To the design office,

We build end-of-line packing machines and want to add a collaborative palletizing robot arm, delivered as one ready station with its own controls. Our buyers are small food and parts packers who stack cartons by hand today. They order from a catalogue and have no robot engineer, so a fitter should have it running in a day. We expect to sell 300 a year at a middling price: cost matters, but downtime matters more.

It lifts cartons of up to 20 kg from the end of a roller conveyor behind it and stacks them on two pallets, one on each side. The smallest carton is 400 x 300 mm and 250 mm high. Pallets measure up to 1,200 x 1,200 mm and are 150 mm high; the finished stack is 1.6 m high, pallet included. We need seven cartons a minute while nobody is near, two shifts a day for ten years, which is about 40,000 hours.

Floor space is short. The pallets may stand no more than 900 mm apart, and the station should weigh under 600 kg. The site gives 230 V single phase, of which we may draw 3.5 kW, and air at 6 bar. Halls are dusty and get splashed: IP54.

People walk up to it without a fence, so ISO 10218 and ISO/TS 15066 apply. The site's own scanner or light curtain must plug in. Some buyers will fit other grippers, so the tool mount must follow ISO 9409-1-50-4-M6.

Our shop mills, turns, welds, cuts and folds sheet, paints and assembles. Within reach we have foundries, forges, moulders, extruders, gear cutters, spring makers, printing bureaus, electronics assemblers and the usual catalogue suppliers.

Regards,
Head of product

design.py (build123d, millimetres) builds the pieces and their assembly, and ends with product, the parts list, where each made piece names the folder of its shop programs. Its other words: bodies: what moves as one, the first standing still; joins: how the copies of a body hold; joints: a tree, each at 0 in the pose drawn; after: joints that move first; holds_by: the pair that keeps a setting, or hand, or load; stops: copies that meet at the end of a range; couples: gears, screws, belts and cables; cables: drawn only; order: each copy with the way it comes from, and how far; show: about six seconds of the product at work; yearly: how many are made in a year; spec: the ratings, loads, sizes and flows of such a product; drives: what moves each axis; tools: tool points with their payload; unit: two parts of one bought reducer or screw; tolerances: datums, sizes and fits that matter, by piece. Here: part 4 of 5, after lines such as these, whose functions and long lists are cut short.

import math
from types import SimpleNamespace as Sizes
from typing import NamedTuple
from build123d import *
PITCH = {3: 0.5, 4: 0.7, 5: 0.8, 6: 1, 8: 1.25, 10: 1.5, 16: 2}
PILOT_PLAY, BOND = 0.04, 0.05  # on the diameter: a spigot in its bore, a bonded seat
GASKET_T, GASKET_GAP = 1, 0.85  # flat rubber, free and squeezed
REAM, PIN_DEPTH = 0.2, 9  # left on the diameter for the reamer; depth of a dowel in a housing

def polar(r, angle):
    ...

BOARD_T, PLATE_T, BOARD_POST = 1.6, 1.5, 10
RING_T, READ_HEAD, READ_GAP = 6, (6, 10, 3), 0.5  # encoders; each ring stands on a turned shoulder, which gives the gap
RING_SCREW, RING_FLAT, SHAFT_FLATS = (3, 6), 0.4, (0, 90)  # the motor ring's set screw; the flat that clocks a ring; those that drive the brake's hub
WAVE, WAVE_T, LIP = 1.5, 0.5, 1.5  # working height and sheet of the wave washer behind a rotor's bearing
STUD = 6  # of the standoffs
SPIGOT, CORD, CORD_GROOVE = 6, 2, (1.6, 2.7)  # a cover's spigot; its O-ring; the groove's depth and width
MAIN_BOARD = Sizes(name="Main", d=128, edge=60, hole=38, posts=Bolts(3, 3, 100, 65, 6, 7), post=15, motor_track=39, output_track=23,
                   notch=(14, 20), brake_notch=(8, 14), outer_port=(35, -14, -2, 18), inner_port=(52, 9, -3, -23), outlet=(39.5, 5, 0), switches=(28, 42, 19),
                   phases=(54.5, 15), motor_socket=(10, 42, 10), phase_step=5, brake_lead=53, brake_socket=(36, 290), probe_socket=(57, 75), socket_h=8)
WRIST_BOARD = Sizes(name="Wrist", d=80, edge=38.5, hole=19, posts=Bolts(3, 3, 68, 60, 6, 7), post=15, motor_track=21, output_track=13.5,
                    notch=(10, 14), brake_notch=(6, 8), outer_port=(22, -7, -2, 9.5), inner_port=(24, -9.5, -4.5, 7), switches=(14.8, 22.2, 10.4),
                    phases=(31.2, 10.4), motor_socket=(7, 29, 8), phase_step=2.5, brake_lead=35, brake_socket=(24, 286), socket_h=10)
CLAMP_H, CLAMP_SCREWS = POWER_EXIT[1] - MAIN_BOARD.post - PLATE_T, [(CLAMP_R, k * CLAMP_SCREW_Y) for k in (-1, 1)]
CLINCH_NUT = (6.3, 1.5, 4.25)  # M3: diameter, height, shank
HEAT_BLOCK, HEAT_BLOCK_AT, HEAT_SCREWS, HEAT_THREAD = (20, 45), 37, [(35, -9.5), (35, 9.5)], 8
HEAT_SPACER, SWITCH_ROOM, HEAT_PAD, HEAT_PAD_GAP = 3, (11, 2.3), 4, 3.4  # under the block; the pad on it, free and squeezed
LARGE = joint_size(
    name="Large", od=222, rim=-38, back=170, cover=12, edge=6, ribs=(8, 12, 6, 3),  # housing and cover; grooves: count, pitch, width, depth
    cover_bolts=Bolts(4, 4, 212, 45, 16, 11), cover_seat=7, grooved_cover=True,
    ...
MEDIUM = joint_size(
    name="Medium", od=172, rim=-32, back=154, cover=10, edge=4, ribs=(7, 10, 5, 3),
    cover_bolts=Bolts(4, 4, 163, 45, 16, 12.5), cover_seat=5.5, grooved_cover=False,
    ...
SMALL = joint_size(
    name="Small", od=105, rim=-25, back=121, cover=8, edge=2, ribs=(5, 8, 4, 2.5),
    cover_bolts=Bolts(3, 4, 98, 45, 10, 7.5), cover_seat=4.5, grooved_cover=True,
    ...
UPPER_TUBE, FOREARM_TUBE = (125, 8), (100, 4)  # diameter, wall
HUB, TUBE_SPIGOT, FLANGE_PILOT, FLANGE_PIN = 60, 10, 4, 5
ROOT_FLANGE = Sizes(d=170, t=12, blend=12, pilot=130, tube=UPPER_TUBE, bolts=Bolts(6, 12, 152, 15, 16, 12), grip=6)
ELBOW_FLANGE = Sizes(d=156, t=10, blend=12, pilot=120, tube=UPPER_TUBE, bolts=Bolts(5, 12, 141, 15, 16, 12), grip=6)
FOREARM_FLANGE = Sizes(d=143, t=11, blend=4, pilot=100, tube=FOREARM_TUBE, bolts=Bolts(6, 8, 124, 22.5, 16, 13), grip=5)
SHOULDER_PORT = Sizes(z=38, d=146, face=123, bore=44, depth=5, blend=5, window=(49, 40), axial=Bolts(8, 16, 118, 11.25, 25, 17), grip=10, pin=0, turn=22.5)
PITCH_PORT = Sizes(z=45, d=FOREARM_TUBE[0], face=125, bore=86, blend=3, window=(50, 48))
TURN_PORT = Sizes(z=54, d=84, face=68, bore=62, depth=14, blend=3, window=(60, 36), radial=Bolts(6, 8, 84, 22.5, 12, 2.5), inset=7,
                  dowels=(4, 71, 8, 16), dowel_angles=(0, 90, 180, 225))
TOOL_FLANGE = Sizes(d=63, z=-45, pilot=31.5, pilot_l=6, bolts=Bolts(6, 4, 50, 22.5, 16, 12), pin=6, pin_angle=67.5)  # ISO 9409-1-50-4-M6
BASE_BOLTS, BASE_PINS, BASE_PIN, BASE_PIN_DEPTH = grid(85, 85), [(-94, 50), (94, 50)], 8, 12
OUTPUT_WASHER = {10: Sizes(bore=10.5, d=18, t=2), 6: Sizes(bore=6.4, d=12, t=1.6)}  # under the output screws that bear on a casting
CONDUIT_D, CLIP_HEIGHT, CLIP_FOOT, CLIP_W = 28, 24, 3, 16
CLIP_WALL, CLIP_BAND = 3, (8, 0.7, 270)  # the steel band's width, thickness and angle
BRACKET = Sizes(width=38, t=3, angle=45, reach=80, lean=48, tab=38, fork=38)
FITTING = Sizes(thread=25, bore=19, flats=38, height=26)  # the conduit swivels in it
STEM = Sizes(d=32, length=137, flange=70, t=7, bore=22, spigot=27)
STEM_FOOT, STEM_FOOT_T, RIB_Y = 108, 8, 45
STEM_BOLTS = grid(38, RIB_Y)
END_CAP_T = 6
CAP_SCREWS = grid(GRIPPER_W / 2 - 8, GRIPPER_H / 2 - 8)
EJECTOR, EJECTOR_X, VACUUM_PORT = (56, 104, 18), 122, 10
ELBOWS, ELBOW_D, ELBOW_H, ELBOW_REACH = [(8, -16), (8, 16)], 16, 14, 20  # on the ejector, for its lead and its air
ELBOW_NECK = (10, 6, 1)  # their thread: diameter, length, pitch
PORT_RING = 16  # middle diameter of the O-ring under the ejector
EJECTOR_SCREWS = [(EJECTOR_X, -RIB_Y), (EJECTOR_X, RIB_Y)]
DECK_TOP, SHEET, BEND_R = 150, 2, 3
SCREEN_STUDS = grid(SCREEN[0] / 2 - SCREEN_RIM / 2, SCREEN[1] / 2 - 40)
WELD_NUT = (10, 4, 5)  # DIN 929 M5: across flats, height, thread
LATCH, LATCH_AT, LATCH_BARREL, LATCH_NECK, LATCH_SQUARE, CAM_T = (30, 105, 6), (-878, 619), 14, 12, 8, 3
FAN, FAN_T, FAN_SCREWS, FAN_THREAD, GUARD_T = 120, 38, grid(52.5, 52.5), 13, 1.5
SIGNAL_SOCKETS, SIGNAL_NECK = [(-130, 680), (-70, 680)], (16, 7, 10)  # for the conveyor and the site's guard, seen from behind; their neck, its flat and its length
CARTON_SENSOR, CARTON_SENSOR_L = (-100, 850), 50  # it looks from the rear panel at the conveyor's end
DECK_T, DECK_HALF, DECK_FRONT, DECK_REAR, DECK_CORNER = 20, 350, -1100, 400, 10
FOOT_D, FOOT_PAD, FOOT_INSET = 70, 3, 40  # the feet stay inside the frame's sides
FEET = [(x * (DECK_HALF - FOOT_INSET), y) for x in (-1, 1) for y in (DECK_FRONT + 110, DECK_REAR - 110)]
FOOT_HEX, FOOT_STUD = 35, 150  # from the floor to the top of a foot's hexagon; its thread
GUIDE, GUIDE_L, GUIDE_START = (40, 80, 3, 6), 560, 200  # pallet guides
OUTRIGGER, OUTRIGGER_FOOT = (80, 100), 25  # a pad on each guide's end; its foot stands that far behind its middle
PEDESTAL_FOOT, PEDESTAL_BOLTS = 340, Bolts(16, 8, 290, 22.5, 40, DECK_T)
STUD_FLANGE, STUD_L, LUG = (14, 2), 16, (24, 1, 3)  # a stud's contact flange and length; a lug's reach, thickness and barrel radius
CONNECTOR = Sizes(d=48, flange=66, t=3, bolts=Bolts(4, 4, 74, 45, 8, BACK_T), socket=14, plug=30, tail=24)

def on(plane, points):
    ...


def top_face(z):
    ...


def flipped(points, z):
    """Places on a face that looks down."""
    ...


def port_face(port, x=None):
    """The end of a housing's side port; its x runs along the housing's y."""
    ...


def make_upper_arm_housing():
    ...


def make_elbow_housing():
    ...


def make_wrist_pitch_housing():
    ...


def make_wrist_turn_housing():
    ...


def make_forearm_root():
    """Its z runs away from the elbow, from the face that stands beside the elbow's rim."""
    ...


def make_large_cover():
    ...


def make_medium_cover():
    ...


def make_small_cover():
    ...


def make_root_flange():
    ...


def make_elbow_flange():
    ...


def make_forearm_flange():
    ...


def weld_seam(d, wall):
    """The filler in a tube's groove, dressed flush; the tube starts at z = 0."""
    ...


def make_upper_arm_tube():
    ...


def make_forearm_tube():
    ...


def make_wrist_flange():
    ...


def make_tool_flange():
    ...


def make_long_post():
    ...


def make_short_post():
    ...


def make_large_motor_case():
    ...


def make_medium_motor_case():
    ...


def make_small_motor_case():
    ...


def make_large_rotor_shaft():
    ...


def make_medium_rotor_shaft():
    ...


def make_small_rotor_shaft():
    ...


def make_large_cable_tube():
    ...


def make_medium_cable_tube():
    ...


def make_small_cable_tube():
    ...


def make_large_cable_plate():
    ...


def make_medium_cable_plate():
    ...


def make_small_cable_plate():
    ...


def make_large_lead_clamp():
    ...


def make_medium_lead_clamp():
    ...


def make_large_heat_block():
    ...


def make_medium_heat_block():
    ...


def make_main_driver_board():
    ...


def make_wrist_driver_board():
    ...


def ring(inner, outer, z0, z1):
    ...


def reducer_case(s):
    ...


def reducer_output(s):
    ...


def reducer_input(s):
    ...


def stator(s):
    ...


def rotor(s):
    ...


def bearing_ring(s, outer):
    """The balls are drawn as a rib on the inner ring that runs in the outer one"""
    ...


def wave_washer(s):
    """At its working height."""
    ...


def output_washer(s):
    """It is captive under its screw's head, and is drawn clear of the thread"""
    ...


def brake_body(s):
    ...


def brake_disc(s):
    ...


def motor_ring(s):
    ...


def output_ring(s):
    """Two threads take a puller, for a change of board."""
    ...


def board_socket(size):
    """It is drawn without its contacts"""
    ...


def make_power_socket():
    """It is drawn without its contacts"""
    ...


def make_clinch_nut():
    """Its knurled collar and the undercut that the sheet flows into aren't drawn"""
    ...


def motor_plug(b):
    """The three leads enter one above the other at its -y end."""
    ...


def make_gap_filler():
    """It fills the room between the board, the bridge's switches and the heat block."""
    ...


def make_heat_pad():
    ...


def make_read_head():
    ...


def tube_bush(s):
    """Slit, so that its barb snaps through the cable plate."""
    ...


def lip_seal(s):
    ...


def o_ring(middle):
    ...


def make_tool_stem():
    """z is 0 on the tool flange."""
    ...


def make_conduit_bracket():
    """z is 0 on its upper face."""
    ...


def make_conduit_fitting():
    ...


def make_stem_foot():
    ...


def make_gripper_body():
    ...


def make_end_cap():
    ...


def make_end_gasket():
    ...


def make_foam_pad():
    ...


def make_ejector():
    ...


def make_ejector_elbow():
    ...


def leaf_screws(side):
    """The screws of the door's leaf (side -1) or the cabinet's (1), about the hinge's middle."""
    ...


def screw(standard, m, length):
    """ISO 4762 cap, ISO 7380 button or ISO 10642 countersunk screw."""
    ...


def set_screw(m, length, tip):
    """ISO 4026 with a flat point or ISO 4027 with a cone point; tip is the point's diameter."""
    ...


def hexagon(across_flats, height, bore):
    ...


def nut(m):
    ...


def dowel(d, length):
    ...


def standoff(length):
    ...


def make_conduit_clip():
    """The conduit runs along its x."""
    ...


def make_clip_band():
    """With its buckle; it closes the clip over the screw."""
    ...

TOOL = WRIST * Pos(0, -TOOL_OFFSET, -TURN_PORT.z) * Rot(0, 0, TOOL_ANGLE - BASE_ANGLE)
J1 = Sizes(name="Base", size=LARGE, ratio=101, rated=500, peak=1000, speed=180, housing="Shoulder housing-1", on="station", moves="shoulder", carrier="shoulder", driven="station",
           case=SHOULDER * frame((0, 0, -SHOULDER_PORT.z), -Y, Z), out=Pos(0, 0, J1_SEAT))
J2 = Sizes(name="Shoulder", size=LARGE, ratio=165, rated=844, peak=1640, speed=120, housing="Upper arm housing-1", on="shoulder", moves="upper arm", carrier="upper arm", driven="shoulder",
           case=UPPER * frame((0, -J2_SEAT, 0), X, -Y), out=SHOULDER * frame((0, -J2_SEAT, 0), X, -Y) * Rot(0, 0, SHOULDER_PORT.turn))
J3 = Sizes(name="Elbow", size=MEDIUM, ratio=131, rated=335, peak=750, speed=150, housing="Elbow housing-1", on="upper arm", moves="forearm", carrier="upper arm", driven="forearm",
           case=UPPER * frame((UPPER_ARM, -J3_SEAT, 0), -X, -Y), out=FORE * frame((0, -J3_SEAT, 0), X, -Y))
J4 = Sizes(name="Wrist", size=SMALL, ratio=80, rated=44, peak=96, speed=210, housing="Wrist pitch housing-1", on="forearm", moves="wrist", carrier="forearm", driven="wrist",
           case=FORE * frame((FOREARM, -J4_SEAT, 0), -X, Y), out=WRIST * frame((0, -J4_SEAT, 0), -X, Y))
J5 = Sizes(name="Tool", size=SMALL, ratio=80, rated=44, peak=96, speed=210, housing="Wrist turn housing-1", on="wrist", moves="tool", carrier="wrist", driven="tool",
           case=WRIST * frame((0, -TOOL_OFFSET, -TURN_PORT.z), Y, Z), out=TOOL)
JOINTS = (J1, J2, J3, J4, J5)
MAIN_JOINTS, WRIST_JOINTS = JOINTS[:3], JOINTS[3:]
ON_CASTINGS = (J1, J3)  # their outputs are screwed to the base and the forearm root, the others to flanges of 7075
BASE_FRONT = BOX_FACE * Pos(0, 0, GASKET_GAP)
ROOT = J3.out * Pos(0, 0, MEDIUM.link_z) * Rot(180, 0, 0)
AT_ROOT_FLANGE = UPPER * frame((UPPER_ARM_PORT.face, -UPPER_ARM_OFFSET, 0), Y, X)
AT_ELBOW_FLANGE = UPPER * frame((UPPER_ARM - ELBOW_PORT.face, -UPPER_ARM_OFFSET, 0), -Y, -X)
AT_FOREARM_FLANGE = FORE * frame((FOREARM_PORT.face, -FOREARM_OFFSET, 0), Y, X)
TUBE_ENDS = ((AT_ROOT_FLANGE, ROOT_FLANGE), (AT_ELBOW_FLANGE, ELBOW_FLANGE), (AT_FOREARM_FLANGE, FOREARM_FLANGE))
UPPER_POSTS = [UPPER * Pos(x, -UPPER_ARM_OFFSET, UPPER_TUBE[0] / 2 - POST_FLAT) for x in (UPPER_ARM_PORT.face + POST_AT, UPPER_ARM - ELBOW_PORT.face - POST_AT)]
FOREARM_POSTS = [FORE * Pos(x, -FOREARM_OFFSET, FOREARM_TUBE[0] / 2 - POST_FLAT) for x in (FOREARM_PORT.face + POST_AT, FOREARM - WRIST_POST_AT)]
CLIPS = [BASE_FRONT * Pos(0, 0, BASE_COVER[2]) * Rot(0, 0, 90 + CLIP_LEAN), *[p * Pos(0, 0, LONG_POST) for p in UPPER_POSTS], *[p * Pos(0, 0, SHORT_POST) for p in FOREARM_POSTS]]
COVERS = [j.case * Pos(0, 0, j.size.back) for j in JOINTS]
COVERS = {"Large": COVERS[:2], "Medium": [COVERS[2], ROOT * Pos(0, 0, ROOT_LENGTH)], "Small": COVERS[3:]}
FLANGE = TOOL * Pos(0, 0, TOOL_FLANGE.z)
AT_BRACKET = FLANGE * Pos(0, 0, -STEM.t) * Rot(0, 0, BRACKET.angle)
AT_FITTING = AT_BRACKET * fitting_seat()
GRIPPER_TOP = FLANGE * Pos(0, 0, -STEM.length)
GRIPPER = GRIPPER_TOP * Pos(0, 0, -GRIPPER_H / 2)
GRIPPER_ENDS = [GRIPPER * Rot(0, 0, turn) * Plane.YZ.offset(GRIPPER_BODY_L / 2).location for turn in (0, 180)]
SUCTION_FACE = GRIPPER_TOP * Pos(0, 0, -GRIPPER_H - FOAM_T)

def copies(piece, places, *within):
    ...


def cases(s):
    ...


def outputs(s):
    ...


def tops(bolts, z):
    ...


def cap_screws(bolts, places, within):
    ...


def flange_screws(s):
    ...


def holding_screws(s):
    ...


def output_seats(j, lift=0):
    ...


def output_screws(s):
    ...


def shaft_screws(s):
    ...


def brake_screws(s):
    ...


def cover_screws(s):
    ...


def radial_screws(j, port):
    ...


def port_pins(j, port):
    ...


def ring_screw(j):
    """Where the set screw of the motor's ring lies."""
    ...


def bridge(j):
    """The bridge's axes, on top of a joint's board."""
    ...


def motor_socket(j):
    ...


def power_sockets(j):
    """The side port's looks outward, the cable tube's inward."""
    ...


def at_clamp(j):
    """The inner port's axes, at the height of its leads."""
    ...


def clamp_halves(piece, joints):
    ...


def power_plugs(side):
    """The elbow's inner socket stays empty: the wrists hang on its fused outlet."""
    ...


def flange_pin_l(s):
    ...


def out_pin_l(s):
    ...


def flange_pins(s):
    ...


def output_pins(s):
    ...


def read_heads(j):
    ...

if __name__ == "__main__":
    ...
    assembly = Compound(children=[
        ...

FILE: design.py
        J2.case * make_upper_arm_housing(),  # Upper arm housing-1
        AT_ROOT_FLANGE * make_root_flange(),  # Root flange-1
        AT_ROOT_FLANGE * Pos(0, 0, HUB) * make_upper_arm_tube(),  # Upper arm tube-1
        AT_ELBOW_FLANGE * make_elbow_flange(),  # Elbow flange-1
        *copies(weld_seam(*UPPER_TUBE), [AT_ROOT_FLANGE, AT_ELBOW_FLANGE], Pos(0, 0, HUB)),  # Upper arm seam
        J3.case * make_elbow_housing(),  # Elbow housing-1
        ROOT * make_forearm_root(),  # Forearm root-1
        AT_FOREARM_FLANGE * make_forearm_flange(),  # Forearm flange-1
        AT_FOREARM_FLANGE * Pos(0, 0, HUB) * make_forearm_tube(),  # Forearm tube-1
        J4.case * make_wrist_pitch_housing(),  # Wrist pitch housing-1
        *copies(weld_seam(*FOREARM_TUBE), [AT_FOREARM_FLANGE * Pos(0, 0, HUB), J4.case * port_face(PITCH_PORT).location]),  # Forearm seam
        J4.out * make_wrist_flange(),  # Wrist flange-1
        *radial_screws(J5, TURN_PORT),  # Wrist port screw
        *port_pins(J5, TURN_PORT),  # Wrist port dowel
        J5.case * make_wrist_turn_housing(),  # Wrist turn housing-1
        TOOL * make_tool_flange(),  # Tool flange-1
        *cap_screws(ROOT_FLANGE.bolts, [AT_ROOT_FLANGE], tops(ROOT_FLANGE.bolts, ROOT_FLANGE.grip)),  # Root flange screw
        *cap_screws(ELBOW_FLANGE.bolts, [AT_ELBOW_FLANGE], tops(ELBOW_FLANGE.bolts, ELBOW_FLANGE.grip)),  # Elbow flange screw
        *cap_screws(FOREARM_FLANGE.bolts, [AT_FOREARM_FLANGE], tops(FOREARM_FLANGE.bolts, FOREARM_FLANGE.grip)),  # Forearm flange screw
        *copies(dowel(FLANGE_PIN, 14), [place * Pos(0, f.bolts.pcd / 2, -PIN_DEPTH) for place, f in TUBE_ENDS]),  # Tube dowel
        *copies(make_large_cover(), COVERS["Large"]),  # Large cover
        *copies(make_medium_cover(), COVERS["Medium"]),  # Medium cover
        *copies(make_small_cover(), COVERS["Small"]),  # Small cover
        *copies(o_ring(LARGE.mouth - CORD), COVERS["Large"], Pos(0, 0, -SPIGOT / 2)),  # Large O-ring
        *copies(o_ring(MEDIUM.mouth - CORD), COVERS["Medium"], Pos(0, 0, -SPIGOT / 2)),  # Medium O-ring
        *copies(o_ring(SMALL.mouth - CORD), COVERS["Small"], Pos(0, 0, -SPIGOT / 2)),  # Small O-ring
        *cover_screws(LARGE),  # Large cover screw
        *cover_screws(MEDIUM),  # Medium cover screw
        *cover_screws(SMALL),  # Small cover screw
        # conduit
        *copies(make_long_post(), UPPER_POSTS),  # Long post
        *copies(make_short_post(), FOREARM_POSTS),  # Short post
        *copies(make_conduit_clip(), CLIPS),  # Conduit clip
        *copies(make_clip_band(), CLIPS, Pos(0, 0, CLIP_HEIGHT) * Rot(90 - CLIP_BAND[2] / 2, 0, 0)),  # Clip band
        CLIPS[0] * Pos(0, 0, CLIP_FOOT) * screw("ISO4762", 6, 12),  # Clip screw-1
        BASE_FRONT * Rot(180, 0, 0) * nut(6),  # Clip nut-1
        *copies(screw("ISO4762", 6, 55), CLIPS[1:3], Pos(0, 0, CLIP_FOOT)),  # Long post screw
        *copies(screw("ISO4762", 6, 40), CLIPS[3:], Pos(0, 0, CLIP_FOOT)),  # Short post screw
        # gripper
        FLANGE * make_tool_stem(),  # Tool stem-1
        FLANGE * Pos(*polar(TOOL_FLANGE.bolts.pcd / 2, TOOL_FLANGE.pin_angle), PIN_DEPTH - 14) * dowel(TOOL_FLANGE.pin, 14),  # Tool dowel-1
        *cap_screws(TOOL_FLANGE.bolts, [FLANGE], flipped(TOOL_FLANGE.bolts.points[2:], -STEM.t)),  # Stem screw
        AT_BRACKET * make_conduit_bracket(),  # Conduit bracket-1
        *copies(screw("ISO4762", 6, 20), [FLANGE], *flipped(TOOL_FLANGE.bolts.points[:2], -STEM.t - BRACKET.t)),  # Bracket screw
        AT_FITTING * make_conduit_fitting(),  # Conduit fitting-1
        AT_FITTING * Pos(0, 0, -BRACKET.t - 5) * hexagon(32, 5, FITTING.thread),  # Conduit fitting nut-1
        GRIPPER_TOP * make_stem_foot(),  # Stem foot-1
        *copies(screw("ISO4762", 6, 16), [GRIPPER_TOP], *on(top_face(STEM_FOOT_T), STEM_BOLTS)),  # Gripper screw
        GRIPPER * make_gripper_body(),  # Gripper body-1
        *copies(make_end_gasket(), GRIPPER_ENDS),  # End gasket
        *copies(make_end_cap(), GRIPPER_ENDS, Pos(0, 0, GASKET_GAP)),  # End cap
        *copies(screw("ISO7380", 5, 16), GRIPPER_ENDS, *on(top_face(GASKET_GAP + END_CAP_T), CAP_SCREWS)),  # End cap screw
        SUCTION_FACE * make_foam_pad(),  # Foam pad-1
        GRIPPER_TOP * Pos(EJECTOR_X, 0) * make_ejector(),  # Ejector-1
        *copies(make_ejector_elbow(), [GRIPPER_TOP * Pos(EJECTOR_X, 0)], *on(top_face(EJECTOR[2]), ELBOWS)),  # Ejector elbow
        GRIPPER_TOP * Pos(EJECTOR_X, 0, CORD_GROOVE[0] / 2) * o_ring(PORT_RING),  # Ejector O-ring-1
        *copies(screw("ISO4762", 5, 25), [GRIPPER_TOP], *on(top_face(EJECTOR[2]), EJECTOR_SCREWS)),  # Ejector screw
        # inside the joints
        J1.case * reducer_case(LARGE),  # Base reducer case-1
        J1.case * reducer_input(LARGE),  # Base reducer input-1
        J1.out * reducer_output(LARGE),  # Base reducer output-1
        J2.case * reducer_case(LARGE),  # Shoulder reducer case-1
        J2.case * reducer_input(LARGE),  # Shoulder reducer input-1
        J2.out * reducer_output(LARGE),  # Shoulder reducer output-1
        J3.case * reducer_case(MEDIUM),  # Elbow reducer case-1
        J3.case * reducer_input(MEDIUM),  # Elbow reducer input-1
        J3.out * reducer_output(MEDIUM),  # Elbow reducer output-1
        J4.case * reducer_case(SMALL),  # Wrist reducer case-1
        J4.case * reducer_input(SMALL),  # Wrist reducer input-1
        J4.out * reducer_output(SMALL),  # Wrist reducer output-1
        J5.case * reducer_case(SMALL),  # Tool reducer case-1
        J5.case * reducer_input(SMALL),  # Tool reducer input-1
        J5.out * reducer_output(SMALL),  # Tool reducer output-1
        *copies(make_large_motor_case(), cases(LARGE)),  # Large motor case
        *copies(stator(LARGE), cases(LARGE)),  # Large stator
        *copies(rotor(LARGE), cases(LARGE)),  # Large rotor
        *copies(make_large_rotor_shaft(), cases(LARGE)),  # Large rotor shaft
        *copies(bearing_ring(LARGE, outer=False), cases(LARGE)),  # Large inner ring
        *copies(bearing_ring(LARGE, outer=True), cases(LARGE)),  # Large outer ring
        *copies(wave_washer(LARGE), cases(LARGE)),  # Large wave washer
        J1.case * brake_body(LARGE),  # Base brake-1
        J1.case * brake_disc(LARGE),  # Base brake disc-1
        J2.case * brake_body(LARGE),  # Large brake-1
        J2.case * brake_disc(LARGE),  # Large brake disc-1
        *copies(motor_ring(LARGE), cases(LARGE)),  # Large motor encoder ring
        *copies(make_large_cable_tube(), outputs(LARGE)),  # Large cable tube
        *copies(output_ring(LARGE), outputs(LARGE)),  # Large output encoder ring
        *copies(make_large_cable_plate(), cases(LARGE), Pos(0, 0, LARGE.plate_z)),  # Large cable plate
        *copies(tube_bush(LARGE), cases(LARGE)),  # Large tube bush
        *copies(lip_seal(LARGE), cases(LARGE)),  # Large lip seal
        *flange_pins(LARGE),  # Large flange dowel
        *output_pins(LARGE),  # Large output dowel
        *flange_screws(LARGE),  # Large flange screw
        *holding_screws(LARGE),  # Large holding screw
        *output_screws(LARGE),  # Large output screw
        *copies(output_washer(LARGE), output_seats(J1)),  # Large output washer
        *shaft_screws(LARGE),  # Large shaft screw
        *brake_screws(LARGE),  # Large brake screw
        *copies(make_medium_motor_case(), cases(MEDIUM)),  # Medium motor case
        *copies(stator(MEDIUM), cases(MEDIUM)),  # Medium stator
        *copies(rotor(MEDIUM), cases(MEDIUM)),  # Medium rotor
        *copies(make_medium_rotor_shaft(), cases(MEDIUM)),  # Medium rotor shaft
        *copies(bearing_ring(MEDIUM, outer=False), cases(MEDIUM)),  # Medium inner ring
        *copies(bearing_ring(MEDIUM, outer=True), cases(MEDIUM)),  # Medium outer ring
        *copies(wave_washer(MEDIUM), cases(MEDIUM)),  # Medium wave washer
        *copies(brake_body(MEDIUM), cases(MEDIUM)),  # Medium brake
        *copies(brake_disc(MEDIUM), cases(MEDIUM)),  # Medium brake disc
        *copies(motor_ring(MEDIUM), cases(MEDIUM)),  # Medium motor encoder ring
        *copies(make_medium_cable_tube(), outputs(MEDIUM)),  # Medium cable tube
        *copies(output_ring(MEDIUM), outputs(MEDIUM)),  # Medium output encoder ring

        *copies(make_medium_cable_plate(), cases(MEDIUM), Pos(0, 0, MEDIUM.plate_z)),  # Medium cable plate
        *copies(tube_bush(MEDIUM), cases(MEDIUM)),  # Medium tube bush
        *copies(lip_seal(MEDIUM), cases(MEDIUM)),  # Medium lip seal
        *flange_pins(MEDIUM),  # Medium flange dowel
        *output_pins(MEDIUM),  # Medium output dowel
        *flange_screws(MEDIUM),  # Medium flange screw
        *holding_screws(MEDIUM),  # Medium holding screw
        *output_screws(MEDIUM),  # Medium output screw
        *copies(output_washer(MEDIUM), output_seats(J3)),  # Medium output washer
        *shaft_screws(MEDIUM),  # Medium shaft screw
        *brake_screws(MEDIUM),  # Medium brake screw
        *copies(make_small_motor_case(), cases(SMALL)),  # Small motor case
        *copies(stator(SMALL), cases(SMALL)),  # Small stator
        *copies(rotor(SMALL), cases(SMALL)),  # Small rotor
        *copies(make_small_rotor_shaft(), cases(SMALL)),  # Small rotor shaft
        *copies(bearing_ring(SMALL, outer=False), cases(SMALL)),  # Small inner ring
        *copies(bearing_ring(SMALL, outer=True), cases(SMALL)),  # Small outer ring
        *copies(wave_washer(SMALL), cases(SMALL)),  # Small wave washer
        *copies(brake_body(SMALL), cases(SMALL)),  # Small brake
        *copies(brake_disc(SMALL), cases(SMALL)),  # Small brake disc
        *copies(motor_ring(SMALL), cases(SMALL)),  # Small motor encoder ring
        *copies(make_small_cable_tube(), outputs(SMALL)),  # Small cable tube
        *copies(output_ring(SMALL), outputs(SMALL)),  # Small output encoder ring
        *copies(make_small_cable_plate(), cases(SMALL), Pos(0, 0, SMALL.plate_z)),  # Small cable plate
        *copies(tube_bush(SMALL), cases(SMALL)),  # Small tube bush
        *copies(lip_seal(SMALL), cases(SMALL)),  # Small lip seal
        *flange_pins(SMALL),  # Small flange dowel
        *output_pins(SMALL),  # Small output dowel
        *flange_screws(SMALL),  # Small flange screw
        *holding_screws(SMALL),  # Small holding screw
        *output_screws(SMALL),  # Small output screw
        *shaft_screws(SMALL),  # Small shaft screw
        *brake_screws(SMALL),  # Small brake screw
        *copies(make_main_driver_board(), [j.case * Pos(0, 0, j.size.board_z) for j in MAIN_JOINTS]),  # Main driver board
        *copies(make_wrist_driver_board(), cases(SMALL), Pos(0, 0, SMALL.board_z)),  # Wrist driver board
        *copies(make_read_head(), [read_heads(j)[0] for j in JOINTS]),  # Motor read head
        *copies(make_read_head(), [read_heads(j)[1] for j in JOINTS]),  # Output read head
        *copies(set_screw(*RING_SCREW, 2.3), map(ring_screw, JOINTS)),  # Motor ring screw
        *copies(make_power_socket(), [place for j in MAIN_JOINTS for place in power_sockets(j)]),  # Main power socket
        *power_plugs(-1),  # Main power plug
        *power_plugs(1),  # Main return plug
        *copies(make_clinch_nut(), map(at_clamp, MAIN_JOINTS), *on(top_face(-CLAMP_H - PLATE_T), CLAMP_SCREWS)),  # Clinch nut
        *clamp_halves(make_large_lead_clamp(), (J1, J2)),  # Large lead clamp
        *clamp_halves(make_medium_lead_clamp(), [J3]),  # Medium lead clamp
        *copies(screw("ISO7380", 3, 16), map(at_clamp, MAIN_JOINTS), *on(top_face(CLAMP_H), CLAMP_SCREWS)),  # Lead clamp screw
        *copies(board_socket(MAIN_BOARD.motor_socket), map(motor_socket, MAIN_JOINTS)),  # Main motor socket
        *copies(motor_plug(MAIN_BOARD), map(motor_socket, MAIN_JOINTS)),  # Main motor plug
        *copies(board_socket(WRIST_BOARD.motor_socket), map(motor_socket, WRIST_JOINTS)),  # Wrist motor socket
        *copies(motor_plug(WRIST_BOARD), map(motor_socket, WRIST_JOINTS)),  # Wrist motor plug
        *copies(ring(3.2, 6, 0, HEAT_SPACER), map(bridge, MAIN_JOINTS), *on(top_face(0), HEAT_SCREWS)),  # Heat block spacer
        *copies(make_gap_filler(), map(bridge, MAIN_JOINTS)),  # Gap filler
        *copies(make_large_heat_block(), map(bridge, (J1, J2)), Pos(0, 0, HEAT_SPACER)),  # Large heat block
        bridge(J3) * Pos(0, 0, HEAT_SPACER) * make_medium_heat_block(),  # Medium heat block-1
        *copies(screw("ISO7380", 3, 10), map(bridge, MAIN_JOINTS), *flipped(HEAT_SCREWS, -BOARD_T)),  # Heat block screw
        *copies(make_heat_pad(), [bridge(j) * Pos(0, 0, HEAT_SPACER + j.size.block_h) for j in MAIN_JOINTS]),  # Heat pad
        *copies(standoff(BOARD_POST), [j.case * p for j in JOINTS for p in tops(j.size.board.posts, j.size.brake_end)]),  # Board standoff
        *copies(standoff(MAIN_BOARD.post), [j.case * p for j in MAIN_JOINTS for p in tops(MAIN_BOARD.posts, j.size.board_top)]),  # Main plate standoff
        *copies(standoff(WRIST_BOARD.post), cases(SMALL), *tops(WRIST_BOARD.posts, SMALL.board_top)),  # Wrist plate standoff
        *copies(screw("ISO7380", 3, 6), [j.case * p for j in JOINTS for p in tops(j.size.board.posts, j.size.plate_z + PLATE_T)]),  # Plate screw
    ])


# ================================================================ the product's lists
def many(name, count, first=1):
    return [f"{name}-{first + k}" for k in range(count)]


def own(j, name, count=1):
    """A joint's copies of a piece that the joints of its size share."""
    before = sum(other.size is j.size for other in JOINTS[:JOINTS.index(j)])
    return many(f"{j.size.name} {name}", count, before * count + 1)


def with_board(j, name, count=1):
    before = sum(other.size.board is j.size.board for other in JOINTS[:JOINTS.index(j)])
    return many(f"{j.size.board.name} {name}", count, before * count + 1)


def common(j, name, count=1):
    return many(name, count, JOINTS.index(j) * count + 1)


def reducer(j, part):
    return [f"{j.name} reducer {part}-1"]


def brake(j):
    """Its body and its disc."""
    return [f"{'Base' if j is J1 else j.size.name} {part}-{2 if j is J5 else 1}" for part in ("brake", "brake disc")]


def sockets(j):
    return with_board(j, "motor socket") + (with_board(j, "power socket", 2) if j in MAIN_JOINTS else [])


def plugs(j):
    used = 2 if j.size is LARGE else 1 if j is J3 else 0
    return with_board(j, "motor plug") + with_board(j, "power plug", 2)[:used] + with_board(j, "return plug", 2)[:used]


def clamp_parts(j):
    """The lead clamp's nuts, halves and screws."""
    return (common(j, "Clinch nut", 2), own(j, "lead clamp", 2), common(j, "Lead clamp screw", 2)) if j in MAIN_JOINTS else ([], [], [])


def point(place, *p):
    return [round(v, 3) for v in (place * Pos(*p)).position]


def way(place, *d):
    return [round(v, 6) for v in (place * Pos(*(d or (0, 0, 1)))).position - place.position]


def made(name, material, finish, threads=()):
    return {name: {"folder": name.lower().replace(" ", "_"), "material": material, "finish": finish, **({"threads": list(threads)} if threads else {})}}


def bought(name, what, material, finish, grams, threads=()):
    return {name: {"bought": what, "material": material, "finish": finish, "grams": grams, **({"threads": list(threads)} if threads else {})}}


def standard(name, norm, m, length=None, finish="blackened steel"):
    size = f"{m}x{length}" if norm == "ISO2338" else f"M{m}x{length:g}" if length else f"M{m}"
    return {name: {"bought": f"{norm} {size}", "finish": finish}}


def cap(name, bolts, finish="blackened steel"):
    return standard(name, "ISO4762", bolts.m, bolts.length, finish)


def threads(d, points, z0, z1, male=False, pitch=None):
    return [{"male": male, "d": d, "pitch": pitch or PITCH[d], "from": [*p, z0], "to": [*p, z1]} for p in points]


def neck(d=22, length=14, pitch=1.5):
    return threads(d, [(0, 0)], 0, -length, male=True, pitch=pitch)


def thin_nut(name, d, height, grams, pitch=1.5):
    return bought(name, f"panel nut M{d} x {pitch}", "brass", "nickel", grams, threads(d, [(0, 0)], 0, height, pitch=pitch))


def cone_screws(name, bolts):
    m, length = bolts.m, bolts.length
    return bought(name, f"set screw with cone point ISO 4027 M{m} x {length}, 45H", "alloy steel", "blackened steel", round(m * m * length / 230, 1), neck(m, length - 3 * m / 8, PITCH[m]))


def ring_thread(track, flat, z):
    return [{"male": False, "d": RING_SCREW[0], "pitch": PITCH[RING_SCREW[0]], "from": [track + READ_HEAD[0] / 2, 0, z + RING_T / 2], "to": [flat, 0, z + RING_T / 2]}]


def connector(name, what, socket_g, plug_g):
    return bought(f"{name} socket", what, "PA6", "black plastic", socket_g) | bought(f"{name} plug", what, "PA6", "orange plastic", plug_g)


def standoffs(name, length):
    return bought(name, f"male-female hexagon standoff M3 x {length} + {STUD}, brass", "brass", "brass", length / 4.5,
                  neck(3, STUD, PITCH[3]) + threads(3, [(0, 0)], length, length - STUD))


CAST, BAR, STEEL, PANEL = "aluminium A356", "aluminium 6061-T6", "mild steel S235", "steel DC01"
CREAM, WHITE, BLACK = "#e9ead6 paint", "#ecebe6 paint", "black paint"
# Bought by joint size: names, then grams of reducer (case, output, input), motor (stator, rotor), bearing and brake.
# Reducers, brakes and encoder rings are makers' variants whose flanges and bores suit these housings
# For their cable bore, the cycloidal reducers are rated a tenth under the solid units of their size
BASE_BRAKE = "hollow spring-applied brake 5 N m, 48 V 18 W"  # J1 carries no weight; weaker springs stop it without throwing the carton off
CATALOGUE = {
    "Large": Sizes(reducer="hollow cycloidal reducer with angular-contact main bearings, RV-100N size, 208 flange, {} to 1, 900 N m, peak 2250 N m", reducer_g=(9300, 3000, 700),
                   motor="frameless servo motor 150 x 25, 48 V, 2 kW, 6.4 N m at 48 A and 3000 rpm, peak 13 N m, 3300 rpm at most, with thermistor", motor_g=(1500, 560),
                   bearing="6814-2RZ", bearing_g=140, brake="hollow spring-applied brake 12 N m, 48 V 18 W", brake_g=(1300, 150)),
    "Medium": Sizes(reducer="hollow cycloidal reducer with angular-contact main bearings, RV-42N size, 159 flange, {} to 1, 370 N m, peak 925 N m", reducer_g=(4350, 1600, 350),
                    motor="frameless servo motor 115 x 25, 48 V, 1 kW, 3.2 N m at 24 A and 3000 rpm, peak 8 N m, 3300 rpm at most, with thermistor", motor_g=(830, 360),
                    bearing="6810-2RZ", bearing_g=52, brake="hollow spring-applied brake 6.5 N m, 48 V 14 W", brake_g=(950, 100)),
    "Small": Sizes(reducer="high-torque strain wave reducer with crossed roller bearing, hollow unit 20, 93 flange, {} to 1, 44 N m", reducer_g=(940, 280, 120),
                   motor="frameless servo motor 70 x 18, 48 V, 0.4 kW, 1.25 N m at 10 A and 3000 rpm, peak 2.5 N m, 3300 rpm at most", motor_g=(270, 110),
                   bearing="6807-2RZ", bearing_g=28, brake="hollow spring-applied brake 1.8 N m, 48 V 8 W", brake_g=(330, 35))}


def reducer_pieces(j):
    s, data = j.size, CATALOGUE[j.size.name]
    name, (case, output, shaft) = data.reducer.format(j.ratio), data.reducer_g
    return (bought(f"{j.name} reducer case", name, "alloy steel", "grey steel", case)
            | bought(f"{j.name} reducer output", name, "bearing steel", "bright steel", output, threads(s.out_bolts.m, s.out_bolts.points, s.out_z, s.out_z + s.out_bolts.depth))
            | bought(f"{j.name} reducer input", name, "alloy steel", "bright steel", shaft, threads(s.in_bolts.m, s.in_bolts.points, s.in_z, s.in_z - s.in_bolts.depth)))


def brake_pieces(name, s, what):
    posts, (body, disc) = s.board.posts, CATALOGUE[s.name].brake_g
    return (bought(f"{name} brake", what, "steel", "zinc steel", body, threads(posts.m, posts.points, s.brake_end, s.brake_end - posts.depth))
            | bought(f"{name} brake disc", what, "steel", "grey steel", disc))


def washer_piece(s):
    m, washer = s.out_bolts.m, OUTPUT_WASHER[s.out_bolts.m]
    what = f"hardened washer for M{m}, {washer.d} x {washer.t}, 380 HV, supplied captive on its screw"
    return bought(f"{s.name} output washer", what, "alloy steel", "blackened steel", round((washer.d ** 2 - washer.bore ** 2) * washer.t / 162, 1))


def joint_pieces(s):
    n, data, b = s.name, CATALOGUE[s.name], s.board
    washer = f"wave spring washer for bearing {data.bearing}, {s.bearing[1] - 0.4} x {s.lip_bore:g} x {WAVE_T}, {s.waves} waves, {s.wave_free} high, {1.5 * s.bearing[1]:.0f} N at {WAVE}"
    bearing = "deep groove ball bearing {}, {} x {} x {}".format(data.bearing, *s.bearing)
    return (made(f"{n} cover", BAR, CREAM) | made(f"{n} motor case", BAR, "aluminium") | made(f"{n} rotor shaft", "steel C45", "blackened steel")
            | made(f"{n} cable tube", BAR, "aluminium") | made(f"{n} cable plate", "aluminium 5052-H32", "aluminium")
            | bought(f"{n} stator", data.motor, "laminated silicon steel", "copper", data.motor_g[0])
            | bought(f"{n} rotor", data.motor, "steel ring with neodymium magnets", "nickel", data.motor_g[1])
            | bought(f"{n} inner ring", bearing, "bearing steel", "bright steel", 0.45 * data.bearing_g)
            | bought(f"{n} outer ring", bearing, "bearing steel", "bright steel", 0.55 * data.bearing_g)
            | {f"{n} wave washer": {"bought": washer, "material": "spring steel", "finish": "bright steel", "grams": round(s.bearing[1] ** 2 / 2100), "flexible": True}}
            | brake_pieces(n, s, data.brake)
            | bought(f"{n} motor encoder ring", f"axial magnetic encoder ring, absolute 17 bit, bore {s.shaft_seat} with a flat", "stainless steel", "dark grey plastic",
                     b.motor_track * 2.5, ring_thread(b.motor_track, s.shaft_flat + BOND / 2, s.ring_z))
            | bought(f"{n} output encoder ring", f"axial magnetic encoder ring, absolute 19 bit, bore {s.tube_seat} with a flat", "stainless steel", "dark grey plastic",
                     b.output_track * 2, threads(s.pull_holes.m, s.pull_holes.points, s.output_ring_z + RING_T, s.output_ring_z))
            | bought(f"{n} tube bush", f"slit polymer clip bush for sheet, bore {s.tube_journal}", "acetal (POM)", "white plastic", 2)
            | bought(f"{n} lip seal", "rotary shaft seal {} x {} x {}, NBR".format(*s.seal), "rubber NBR", "black rubber", s.seal[0] // 4)
            | {f"{n} O-ring": {"bought": f"ORING {s.mouth - 2 * CORD}x{CORD}", "material": "rubber NBR"}}
            | standard(f"{n} flange dowel", "ISO2338", s.flange_pin, flange_pin_l(s), "steel") | standard(f"{n} output dowel", "ISO2338", s.out_pin[0], out_pin_l(s), "steel")
            | cap(f"{n} flange screw", s.flange_bolts) | cap(f"{n} output screw", s.out_bolts) | cap(f"{n} shaft screw", s.in_bolts)
            | cap(f"{n} holding screw", s.hold_bolts) | cap(f"{n} brake screw", s.brake_bolts) | cap(f"{n} cover screw", s.cover_bolts, finish="stainless steel"))


def merged(parts):
    return {name: entry for part in parts for name, entry in part.items()}


PANEL_PC = "15.6 inch touch panel PC, 24 V 30 W, IP65 front with its panel gasket"
FLANGE_BOLT = "hex flange bolt M8 x 16, class 8.8, zinc plated, DIN 6921"
POWER_CONNECTOR = "keyed 2-pole board connector, 80 A, touch-proof, with a latching right-angle plug for each pole"
STOP = "emergency stop switch 22 mm, low 40 mm mushroom, turn to release, two NC contacts"
LAMP, DOME = "signal lamp 22 mm, red LED 24 V", "dome signal lamp 50 mm, three-colour LED 24 V 2 W"
SWITCH, PLUG = "main isolator switch 32 A 2-pole with earth terminal, lockable", "keyed hybrid connector, 2 x 80 A and 12 signal contacts"
LEVELLING_FOOT, CLIP = f"levelling foot M16 x {FOOT_STUD}, base {FOOT_D}, rubber pad, 800 kg", "conduit clip NW23 with steel band, one-hole fixing"
EJECTOR_UNIT = "multi-stage vacuum ejector, 6 bar, 340 l/min, with normally open suction valve, non-return valve, blow-off valve 200 l/min and vacuum switch 24 V"
DOOR_HINGE, DOOR_LATCH = "cabinet hinge 50 x 60, zinc die casting", "quarter-turn cabinet lock, flush plate 30 x 105"
PIECES = merged([
    *[made(name, CAST, CREAM) for name in ("Base", "Shoulder housing", "Upper arm housing", "Elbow housing", "Forearm root", "Wrist pitch housing", "Wrist turn housing")],
    *[made(name, BAR, CREAM) for name in ("Root flange", "Elbow flange", "Forearm flange", "Upper arm tube", "Forearm tube")],
    *[made(name, "aluminium 7075-T6", "aluminium") for name in ("Wrist flange", "Tool flange")], made("Shoulder flange", "aluminium 7075-T6", CREAM),
    *[made(name, BAR, BLACK) for name in ("Long post", "Short post", "End cap")], *[made(name, BAR, "aluminium") for name in ("Large heat block", "Medium heat block")],
    made("Base cover", "aluminium 5052-H32", CREAM), made("Gripper body", "aluminium 6063-T6", "aluminium"),
    *[made(name, "rubber NBR", "black rubber") for name in ("End gasket", "Base gasket", "Hatch gasket")], made("Foam pad", "foam", "black rubber"),
    made("Main driver board", "FR4", "green"), made("Wrist driver board", "FR4", "green"),
    *[made(name, PANEL, WHITE) for name in ("Front panel", "Rear panel", "Right panel", "Left panel", "Top panel", "Right door", "Left door", "Door frame", "Left door frame", "Door stiffener", "Hatch")],
    *[made(name, STEEL, "zinc steel") for name in ("Back plate", "Back gusset")], made("Mounting plate", STEEL, CREAM), made("Hatch frame", STEEL, WHITE),
    *[made(name, STEEL, BLACK) for name in ("Side rail", "End rail", "Tie rail", "Pallet guide", "Pallet stop", "Pedestal foot", "Column", "Pedestal head", "Tool stem", "Stem foot", "Conduit bracket")],
    made("Deck", STEEL, BLACK, threads(16, FEET, 0, DECK_T)), made("Outrigger pad", STEEL, BLACK, threads(16, [(0, OUTRIGGER_FOOT)], 0, DECK_T)),
    *[reducer_pieces(j) for j in JOINTS], *[joint_pieces(s) for s in (LARGE, MEDIUM, SMALL)], brake_pieces("Base", LARGE, BASE_BRAKE),
    *[washer_piece(j.size) for j in ON_CASTINGS],
    *[bought(name, "magnetic encoder read head, absolute, SPI, 3.3 V", "plastic", "black plastic", 1) for name in ("Motor read head", "Output read head")],
    connector("Main power", POWER_CONNECTOR, 12, 9), bought("Main return plug", POWER_CONNECTOR, "PA6", "black plastic", 9),
    made("Large lead clamp", "PA12", "black plastic"), made("Medium lead clamp", "PA12", "black plastic"),
    bought("Clinch nut", "self-clinching nut M3, for 1.4 mm sheet", "zinc steel", "zinc steel", 0.4, threads(3, [(0, 0)], PLATE_T - 0.1, -CLINCH_NUT[1])),
    connector("Main motor", "keyed 3-pole board connector, 50 A, 100 A for 10 s, with latching side-entry plug", 12, 20),
    connector("Wrist motor", "keyed 3-pole board connector, 20 A, with latching side-entry plug", 3, 5),
    bought("Heat block spacer", f"aluminium round spacer M3 x {HEAT_SPACER}, plain, outside 6", "aluminium", "aluminium", 0.2),
    bought("Gap filler", "two-part thermal gap filler, insulating, 6 W/mK", "silicone", "blue rubber", 4),
    bought("Heat pad", "soft thermal pad {} x {} x {}, 6 W/mK, self-adhesive on one side".format(*HEAT_BLOCK, HEAT_PAD), "silicone", "blue rubber", 11),
    standoffs("Board standoff", BOARD_POST), standoffs("Main plate standoff", MAIN_BOARD.post), standoffs("Wrist plate standoff", WRIST_BOARD.post),
    bought("Levelling foot", LEVELLING_FOOT, "zinc steel", "zinc steel", 620, threads(16, [(0, 0)], FOOT_HEX, FOOT_HEX + FOOT_STUD, male=True)),
    bought("Foot pad", LEVELLING_FOOT, "rubber NBR", "black rubber", 14),
    bought("Pallet sensor", "photoelectric sensor M18, 24 V, PNP", "brass", "nickel", 60, threads(18, [(0, 0)], GUIDE[2] - GUIDE[0], -GUIDE[0] - 14, male=True, pitch=1)), thin_nut("Sensor nut", 18, 4, 8, 1),
    bought("Base socket", PLUG, "aluminium", "dark grey plastic", 150), bought("Base plug", PLUG, "aluminium", "aluminium", 140),
    bought("Top-hat rail", "top-hat rail EN 60715 35 x 7.5, 440 long", "zinc steel", "zinc steel", 145),
    bought("Breaker", "circuit breaker 2-pole C20, 230 V", "plastic", "white plastic", 230),
    bought("Contactor", "safety contactor 32 A with mirror contact, coil 24 V", "plastic", "grey plastic", 540),
    bought("Safety relay", "programmable two-channel safety relay 24 V, PL d, with speed, zone and torque monitor on CANopen Safety, 8 safe inputs, manual reset, contactor feedback, "
           "instant contacts and contacts delayed 0.5 s", "plastic", "yellow plastic", 380),
    bought("Logic supply", "rail power supply 230 V to 24 V 240 W", "aluminium", "aluminium", 1000),
    bought("Controller", "motion controller 24 V, CAN FD and Ethernet, 16 inputs and 16 outputs", "plastic", "dark grey plastic", 800),
    bought("Terminal block", "rail terminal block, 12 ways and 6 earth ways, 76 A", "plastic", "grey plastic", 260),
    bought("Fuse block", "rail fuse terminal block, 4 ways with a common feed and 0 V ways, time-lag fuses 5 x 20 of 4, 2, 1 and 1 A", "plastic", "grey plastic", 80),
    bought("Drive supply", "enclosed power supply 230 V to 48 V 3000 W, with fan, constant-current limit", "aluminium", "aluminium", 4000),
    bought("Mains filter", "mains filter 250 V 30 A", "steel", "zinc steel", 600),
    bought("Braking chopper", "braking chopper 54 V with 500 W resistor", "aluminium", "aluminium", 1500),
    bought("Air regulator", "air filter regulator G1/4 with pressure switch, 6 bar", "aluminium", "grey plastic", 450),
    bought("Air valve", "solenoid valve 3/2 G1/4, 24 V, detented, main shut-off", "aluminium", "aluminium", 230),
    bought("Brake release unit", "brake release unit, isolated 48 V 1 A from its own battery, fused, charged from 24 V", "steel", "grey paint", 2600),
    bought("Door seal", "self-adhesive hollow EPDM sponge seal 15 x 10, 60 N a metre at 3 mm", "foam", "black rubber", 100),
    bought("Weld nut", "hexagon weld nut DIN 929 M5", "steel", "steel", 2, threads(5, [(0, 0)], 0, WELD_NUT[1])),
    bought("Cabinet leaf", DOOR_HINGE, "zinc", BLACK, 90),
    bought("Door leaf", DOOR_HINGE, "zinc", BLACK, 70, threads(5, leaf_screws(-1), SHEET, SHEET + 7)),
    bought("Latch", DOOR_LATCH, "zinc", "dark grey paint", 110, neck(length=LATCH_NECK)),
    bought("Latch barrel", DOOR_LATCH, "zinc", "chrome", 22, threads(5, [(0, 0)], 0.1 - LATCH_NECK - CAM_T, 8.9 - LATCH_NECK - CAM_T)),
    bought("Latch cam", "cranked lock cam 67 long, 22 offset, 8 mm square", "zinc steel", "zinc steel", 35),
    bought("Vent", "louvred filter grille 168 x 168, IP54, snap-in", "ABS", "#deded6 plastic", 170, threads(4, FAN_SCREWS, -14, FAN_THREAD - 14)),
    bought("Fan", "fan 120 x 38, 24 V 7 W", "plastic", "black plastic", 260), bought("Fan guard", "finger guard for a 120 mm fan", "zinc steel", "zinc steel", 45),
    bought("Screen", PANEL_PC, "aluminium", "black paint", 3300, threads(4, SCREEN_STUDS, 0, -10, male=True)), bought("Screen glass", PANEL_PC, "glass", "#9aa0a8 plastic", 170),
    bought("Glass tape", PANEL_PC, "foam", "black rubber", 2),
    bought("Stop button", STOP, "plastic", "black plastic", 45, neck()), bought("Stop head", STOP, "plastic", "#b01c2c plastic", 12),
    bought("Power lamp", LAMP, "plastic", "black plastic", 18, neck()), bought("Lamp lens", LAMP, "PC", "#ff3040 plastic", 4),
    bought("Start button", "metal push button 22 mm, momentary, green lit ring 24 V", "stainless steel", "#7fe89a plastic", 35, neck()),
    bought("Push button", "metal push button 22 mm, momentary, lit ring 24 V", "stainless steel", "stainless steel", 35, neck()),
    bought("Release button", "metal push button 22 mm, momentary, 48 V 1 A", "stainless steel", "stainless steel", 35, neck()),
    bought("Release key switch", "key switch 22 mm, spring return, key comes out at off only, two NO contacts 48 V 1 A", "plastic", "black plastic", 60, neck()),
    made("Release panel", PANEL, "zinc steel"),
    bought("Conveyor socket", "panel socket M12, 8 poles, IP67 also unmated, with leads", "brass", "nickel", 25, neck(*SIGNAL_NECK[::2])),
    bought("Guard socket", "panel socket M12, 12 poles, IP67 also unmated, with leads", "brass", "nickel", 25, neck(*SIGNAL_NECK[::2])), thin_nut("Signal socket nut", SIGNAL_NECK[0], 4, 5),
    bought("Carton sensor", "photoelectric sensor M18, 24 V, PNP, background suppression, range 1.5 m", "brass", "nickel", 70, neck(18, CARTON_SENSOR_L, 1)),
    bought("Dome lamp", DOME, "plastic", "dark grey plastic", 45, neck()),
    bought("Left dome", DOME, "PC", "white plastic", 12), bought("Right dome", DOME, "PC", "#8cf5a0 plastic", 12),
    bought("Isolator", SWITCH, "plastic", "#f0a81c plastic", 50, neck()), bought("Isolator knob", SWITCH, "plastic", "#b8241c plastic", 30),
    bought("Isolator contacts", SWITCH, "plastic", "grey plastic", 160), thin_nut("Panel nut", 22, 5, 8),
    bought("Mains gland", "cable gland M25, IP68", "PA6", "black plastic", 18, neck(25, 10)), thin_nut("Mains gland nut", 25, 5, 12),
    bought("Air inlet", "push-in bulkhead union for 10 mm tube", "brass", "nickel", 40, neck(20, 10)), thin_nut("Air inlet nut", 20, 5, 9),
    bought("Sensor gland", "cable gland M12, IP68", "PA6", "black plastic", 4, neck(12, 10)), thin_nut("Sensor gland nut", 12, 5, 4),
    bought("Conduit clip", CLIP, "PA6", "dark grey plastic", 8), bought("Clip band", CLIP, "stainless steel", "stainless steel", 6),
    bought("Conduit fitting", "swivel fitting M25 for conduit NW23, with a sealing insert that grips tube and lead", "PA6", "black plastic", 22, neck(FITTING.thread, 10)),
    thin_nut("Conduit fitting nut", FITTING.thread, 5, 12),
    bought("Ejector", EJECTOR_UNIT, "aluminium", "dark grey paint", 270, threads(ELBOW_NECK[0], ELBOWS, EJECTOR[2], EJECTOR[2] - ELBOW_NECK[1] - 2, pitch=ELBOW_NECK[2])),
    bought("Ejector elbow", "swivel elbow M10 x 1, for a tube or a lead", "acetal (POM)", "white plastic", 8, neck(*ELBOW_NECK)),
    {"Ejector O-ring": {"bought": f"ORING {PORT_RING - CORD}x{CORD}", "material": "rubber NBR"}},
    *[bought(name, "TIG filler rod ER4043, 3.2 mm", "aluminium", CREAM, grams) for name, grams in (("Upper arm seam", 60), ("Forearm seam", 13))],
    bought("Earth stud", f"earthing weld stud M6 x {STUD_L} with contact flange, capped for coating", "steel", "copper", 6, threads(6, [(0, 0)], STUD_FLANGE[1], STUD_FLANGE[1] + STUD_L, male=True)),
    bought("Earth lug", "tubular cable lug for 4 mm2, 6.4 hole", "copper", "tin", 2),
    bought("Earth nut", "serrated flange nut M6, class 8, zinc plated, DIN 6923", "zinc steel", "zinc steel", 3, threads(6, [(0, 0)], 0, 6)),
    bought("Column grommet", "rubber edge trim for an 8 mm edge, 230 long", "rubber EPDM", "black rubber", 10),
    bought("Plate trim", "self-adhesive EPDM angle profile 8 x 7.5, 1200 long", "rubber EPDM", "black rubber", 50),
    bought("Conduit sleeve", "sealing sleeve for conduit NW23, 32 mm hole", "rubber EPDM", "black rubber", 6),
    *[bought(name, FLANGE_BOLT, "zinc steel", "zinc steel", 15, neck(8, 16, PITCH[8])) for name in ("Back plate screw", "Cabinet screw")],
    cap("Pedestal screw", PEDESTAL_BOLTS), cap("Socket screw", CONNECTOR.bolts), cap("Stem screw", TOOL_FLANGE.bolts),
    cap("Root flange screw", ROOT_FLANGE.bolts, finish="stainless steel"), cap("Elbow flange screw", ELBOW_FLANGE.bolts, finish="stainless steel"),
    cap("Forearm flange screw", FOREARM_FLANGE.bolts, finish="stainless steel"),
    cap("Shoulder port screw", SHOULDER_PORT.axial), cone_screws("Wrist port screw", TURN_PORT.radial),
    standard("Shoulder port dowel", "ISO2338", FLANGE_PIN, 14, "steel"), standard("Wrist port dowel", "ISO2338", TURN_PORT.dowels[0], TURN_PORT.dowels[3], "steel"),
    standard("Motor ring screw", "ISO4026", *RING_SCREW),
    standard("Cabinet leaf screw", "ISO10642", 5, 20), standard("Base screw", "ISO4762", 16, 50), standard("Base dowel", "ISO2338", BASE_PIN, 32, "steel"),
    standard("Tube dowel", "ISO2338", FLANGE_PIN, 14, "steel"), standard("Tool dowel", "ISO2338", TOOL_FLANGE.pin, 14, "steel"),
    *[standard(name, "ISO4762", m, length, "zinc steel") for name, m, length in (
        ("Fan screw", 4, 50), ("Clip screw", 6, 12),
        ("Long post screw", 6, 55), ("Short post screw", 6, 40), ("Gripper screw", 6, 16), ("Bracket screw", 6, 20), ("Ejector screw", 5, 25))],
    *[standard(name, "ISO7380", m, length, "stainless steel") for name, m, length in (
        ("Rail screw", 4, 6), ("Release panel screw", 4, 6), ("Unit screw", 4, 8), ("Top screw", 5, 10), ("Cam screw", 5, 8), ("Door leaf screw", 5, 8),
        ("Base cover screw", 4, 10), ("End cap screw", 5, 16), ("Plate screw", 3, 6), ("Heat block screw", 3, 10), ("Lead clamp screw", 3, 16), ("Hatch screw", 5, 10))],
    *[standard(name, "ISO4032", m, finish="zinc steel") for name, m in (("Foot nut", 16), ("Screen nut", 4), ("Clip nut", 6))]])


# ---------------------------------------------------------------- bodies and joins
def heat_path(j):
    return [*common(j, "Heat block spacer", 2), *common(j, "Gap filler"), *own(j, "heat block"), *common(j, "Heat block screw", 2), *common(j, "Heat pad")] if j in MAIN_JOINTS else []


def fixed_parts(j):
    s = j.size
    return [j.housing, *reducer(j, "case"), brake(j)[0], *sockets(j), *plugs(j), *sum(clamp_parts(j), []), *heat_path(j),
            *[c for name in ("motor case", "stator", "outer ring", "wave washer", "cable plate", "tube bush", "lip seal", "flange dowel", "cover", "O-ring") for c in own(j, name)],
            *own(j, "flange screw", s.flange_bolts.count), *own(j, "holding screw", s.hold_bolts.count), *own(j, "brake screw", s.brake_bolts.count), *own(j, "cover screw", s.cover_bolts.count),
            *with_board(j, "driver board"), *with_board(j, "plate standoff", 3), *common(j, "Board standoff", 3), *common(j, "Plate screw", 3),
            *common(j, "Motor read head"), *common(j, "Output read head")]


def output_fasteners(j):
    """The output's screws and their washers."""
    count = j.size.out_bolts.count
    return own(j, "output screw", count), own(j, "output washer", count) if j in ON_CASTINGS else []


def output_parts(j):
    return [*reducer(j, "output"), *own(j, "cable tube"), *own(j, "output encoder ring"), *own(j, "output dowel"), *sum(output_fasteners(j), [])]


def rotor_parts(j):
    return [*reducer(j, "input"), *[c for name in ("rotor shaft", "rotor", "inner ring", "motor encoder ring") for c in own(j, name)], brake(j)[1],
            *common(j, "Motor ring screw"), *own(j, "shaft screw", j.size.in_bolts.count)]


def rotor_of(j):
    return f"{j.name.lower()} rotor"


def axis_of(j):
    return f"{j.name.lower()} axis"


def door_parts(k):
    return [DOORS[k], f"Door stiffener-{k + 1}", *many("Door leaf", 2, 2 * k + 1), *many("Door leaf screw", 4, 4 * k + 1), f"Latch-{k + 1}", f"Panel nut-{k + 9}", *DOOR_VENTS[k],
            *[f"Earth {name}-{k + 1}" for name in ("stud", "lug", "nut")]]


HANDS, DOORS, DOOR_VENTS = ("right", "left"), ("Right door-1", "Left door-1"), (["Vent-1"], [])
DOOR_FRAMES = ("Door frame-1", "Left door frame-1")
GRIPPER_PARTS = ["Tool stem-1", "Tool dowel-1", *many("Stem screw", 2), "Conduit bracket-1", *many("Bracket screw", 2), "Conduit fitting-1", "Conduit fitting nut-1",
                 "Stem foot-1", *many("Gripper screw", 4), "Gripper body-1", *many("End gasket", 2), *many("End cap", 2),
                 *many("End cap screw", 8), "Foam pad-1", "Ejector-1", *many("Ejector elbow", 2), "Ejector O-ring-1", *many("Ejector screw", 2)]

BODIES = {
    "station": ["Deck-1", "Base-1", *output_parts(J1)],
    "shoulder": [*fixed_parts(J1), *output_parts(J2), "Shoulder flange-1", *many("Shoulder port screw", SHOULDER_PORT.axial.count), "Shoulder port dowel-1"],
    "upper arm": [*fixed_parts(J2), *fixed_parts(J3), "Root flange-1", "Upper arm tube-1", "Elbow flange-1", *many("Root flange screw", 12), *many("Elbow flange screw", 12),
                  *many("Upper arm seam", 2), *many("Tube dowel", 2), *many("Long post", 2), *many("Long post screw", 2), *many("Conduit clip", 2, 2), *many("Clip band", 2, 2)],
    "forearm": [*output_parts(J3), *fixed_parts(J4), "Forearm root-1", "Medium cover-2", "Medium O-ring-2", *many("Medium cover screw", 4, 5), "Forearm flange-1", "Forearm tube-1",
                *many("Forearm seam", 2), *many("Forearm flange screw", 8), "Tube dowel-3", *many("Short post", 2), *many("Short post screw", 2), *many("Conduit clip", 2, 4), *many("Clip band", 2, 4)],
    "wrist": [*output_parts(J4), *fixed_parts(J5), "Wrist flange-1", *many("Wrist port screw", TURN_PORT.radial.count), *many("Wrist port dowel", 4)],
    "tool": [*output_parts(J5), "Tool flange-1", *GRIPPER_PARTS],
    **{rotor_of(j): rotor_parts(j) for j in JOINTS},
    **{f"{hand} door": door_parts(k) for k, hand in enumerate(HANDS)},
    **{f"{hand} lock": [f"{name}-{k + 1}" for name in ("Latch barrel", "Latch cam", "Cam screw")] for k, hand in enumerate(HANDS)}}


# Every screw and nut of the arm and the gripper goes in with medium-strength threadlocker.
# The shoulder port's 16 M8 take 25 N m and clamp with 288 kN: friction alone holds 2550 N m, against the brake's 1980. The large outputs' 8 M10, class 12.9, take 70 N m and hold 2200 N m.
# The elbow output's 12 M6, class 12.9, take 15 N m. The wrist port's cone-point screws take 4 N m.
# Stators, rotors and cable tubes are bonded with retaining compound, the output rings with a weak grade that a puller breaks.
# Brake hubs and encoder rings are clocked by flats, so a change of board or brake keeps the joint's zero:
#   the output's ring tells which turn the motor is in, and the motor's ring gives the fine angle and the commutation.
# A lip seal's rubber jacket is 0.35 over its bore, and is drawn as fitted
def joint_joins(j):
    shaft, board = own(j, "rotor shaft"), with_board(j, "driver board")
    pad = [[*common(j, "Heat pad"), *own(j, "heat block"), "glue"]] if j in MAIN_JOINTS else []
    return [[*own(j, "stator"), *own(j, "motor case"), "glue"], [*own(j, "rotor"), *shaft, "glue"], *pad, [*own(j, "output encoder ring"), *own(j, "cable tube"), "glue"],
            *[[nut_, *own(j, "cable plate"), "press"] for nut_ in clamp_parts(j)[0]],
            [*own(j, "inner ring"), *shaft, "press"], [*own(j, "cable tube"), *reducer(j, "output"), "glue"], [*own(j, "output dowel"), *reducer(j, "output"), "press"],
            [*own(j, "flange dowel"), j.housing, "press"], [*own(j, "lip seal"), j.housing, "press"], [*own(j, "tube bush"), *own(j, "cable plate"), "snap"],
            *[[part, *board, "solder"] for part in common(j, "Motor read head") + common(j, "Output read head") + sockets(j)]]


RAIL_UNITS = ["Breaker-1", "Contactor-1", "Safety relay-1", "Logic supply-1", "Controller-1", "Terminal block-1", "Fuse block-1"]
SIDES, ENDS = ("Right panel-1", "Left panel-1"), ("Front panel-1", "Rear panel-1")
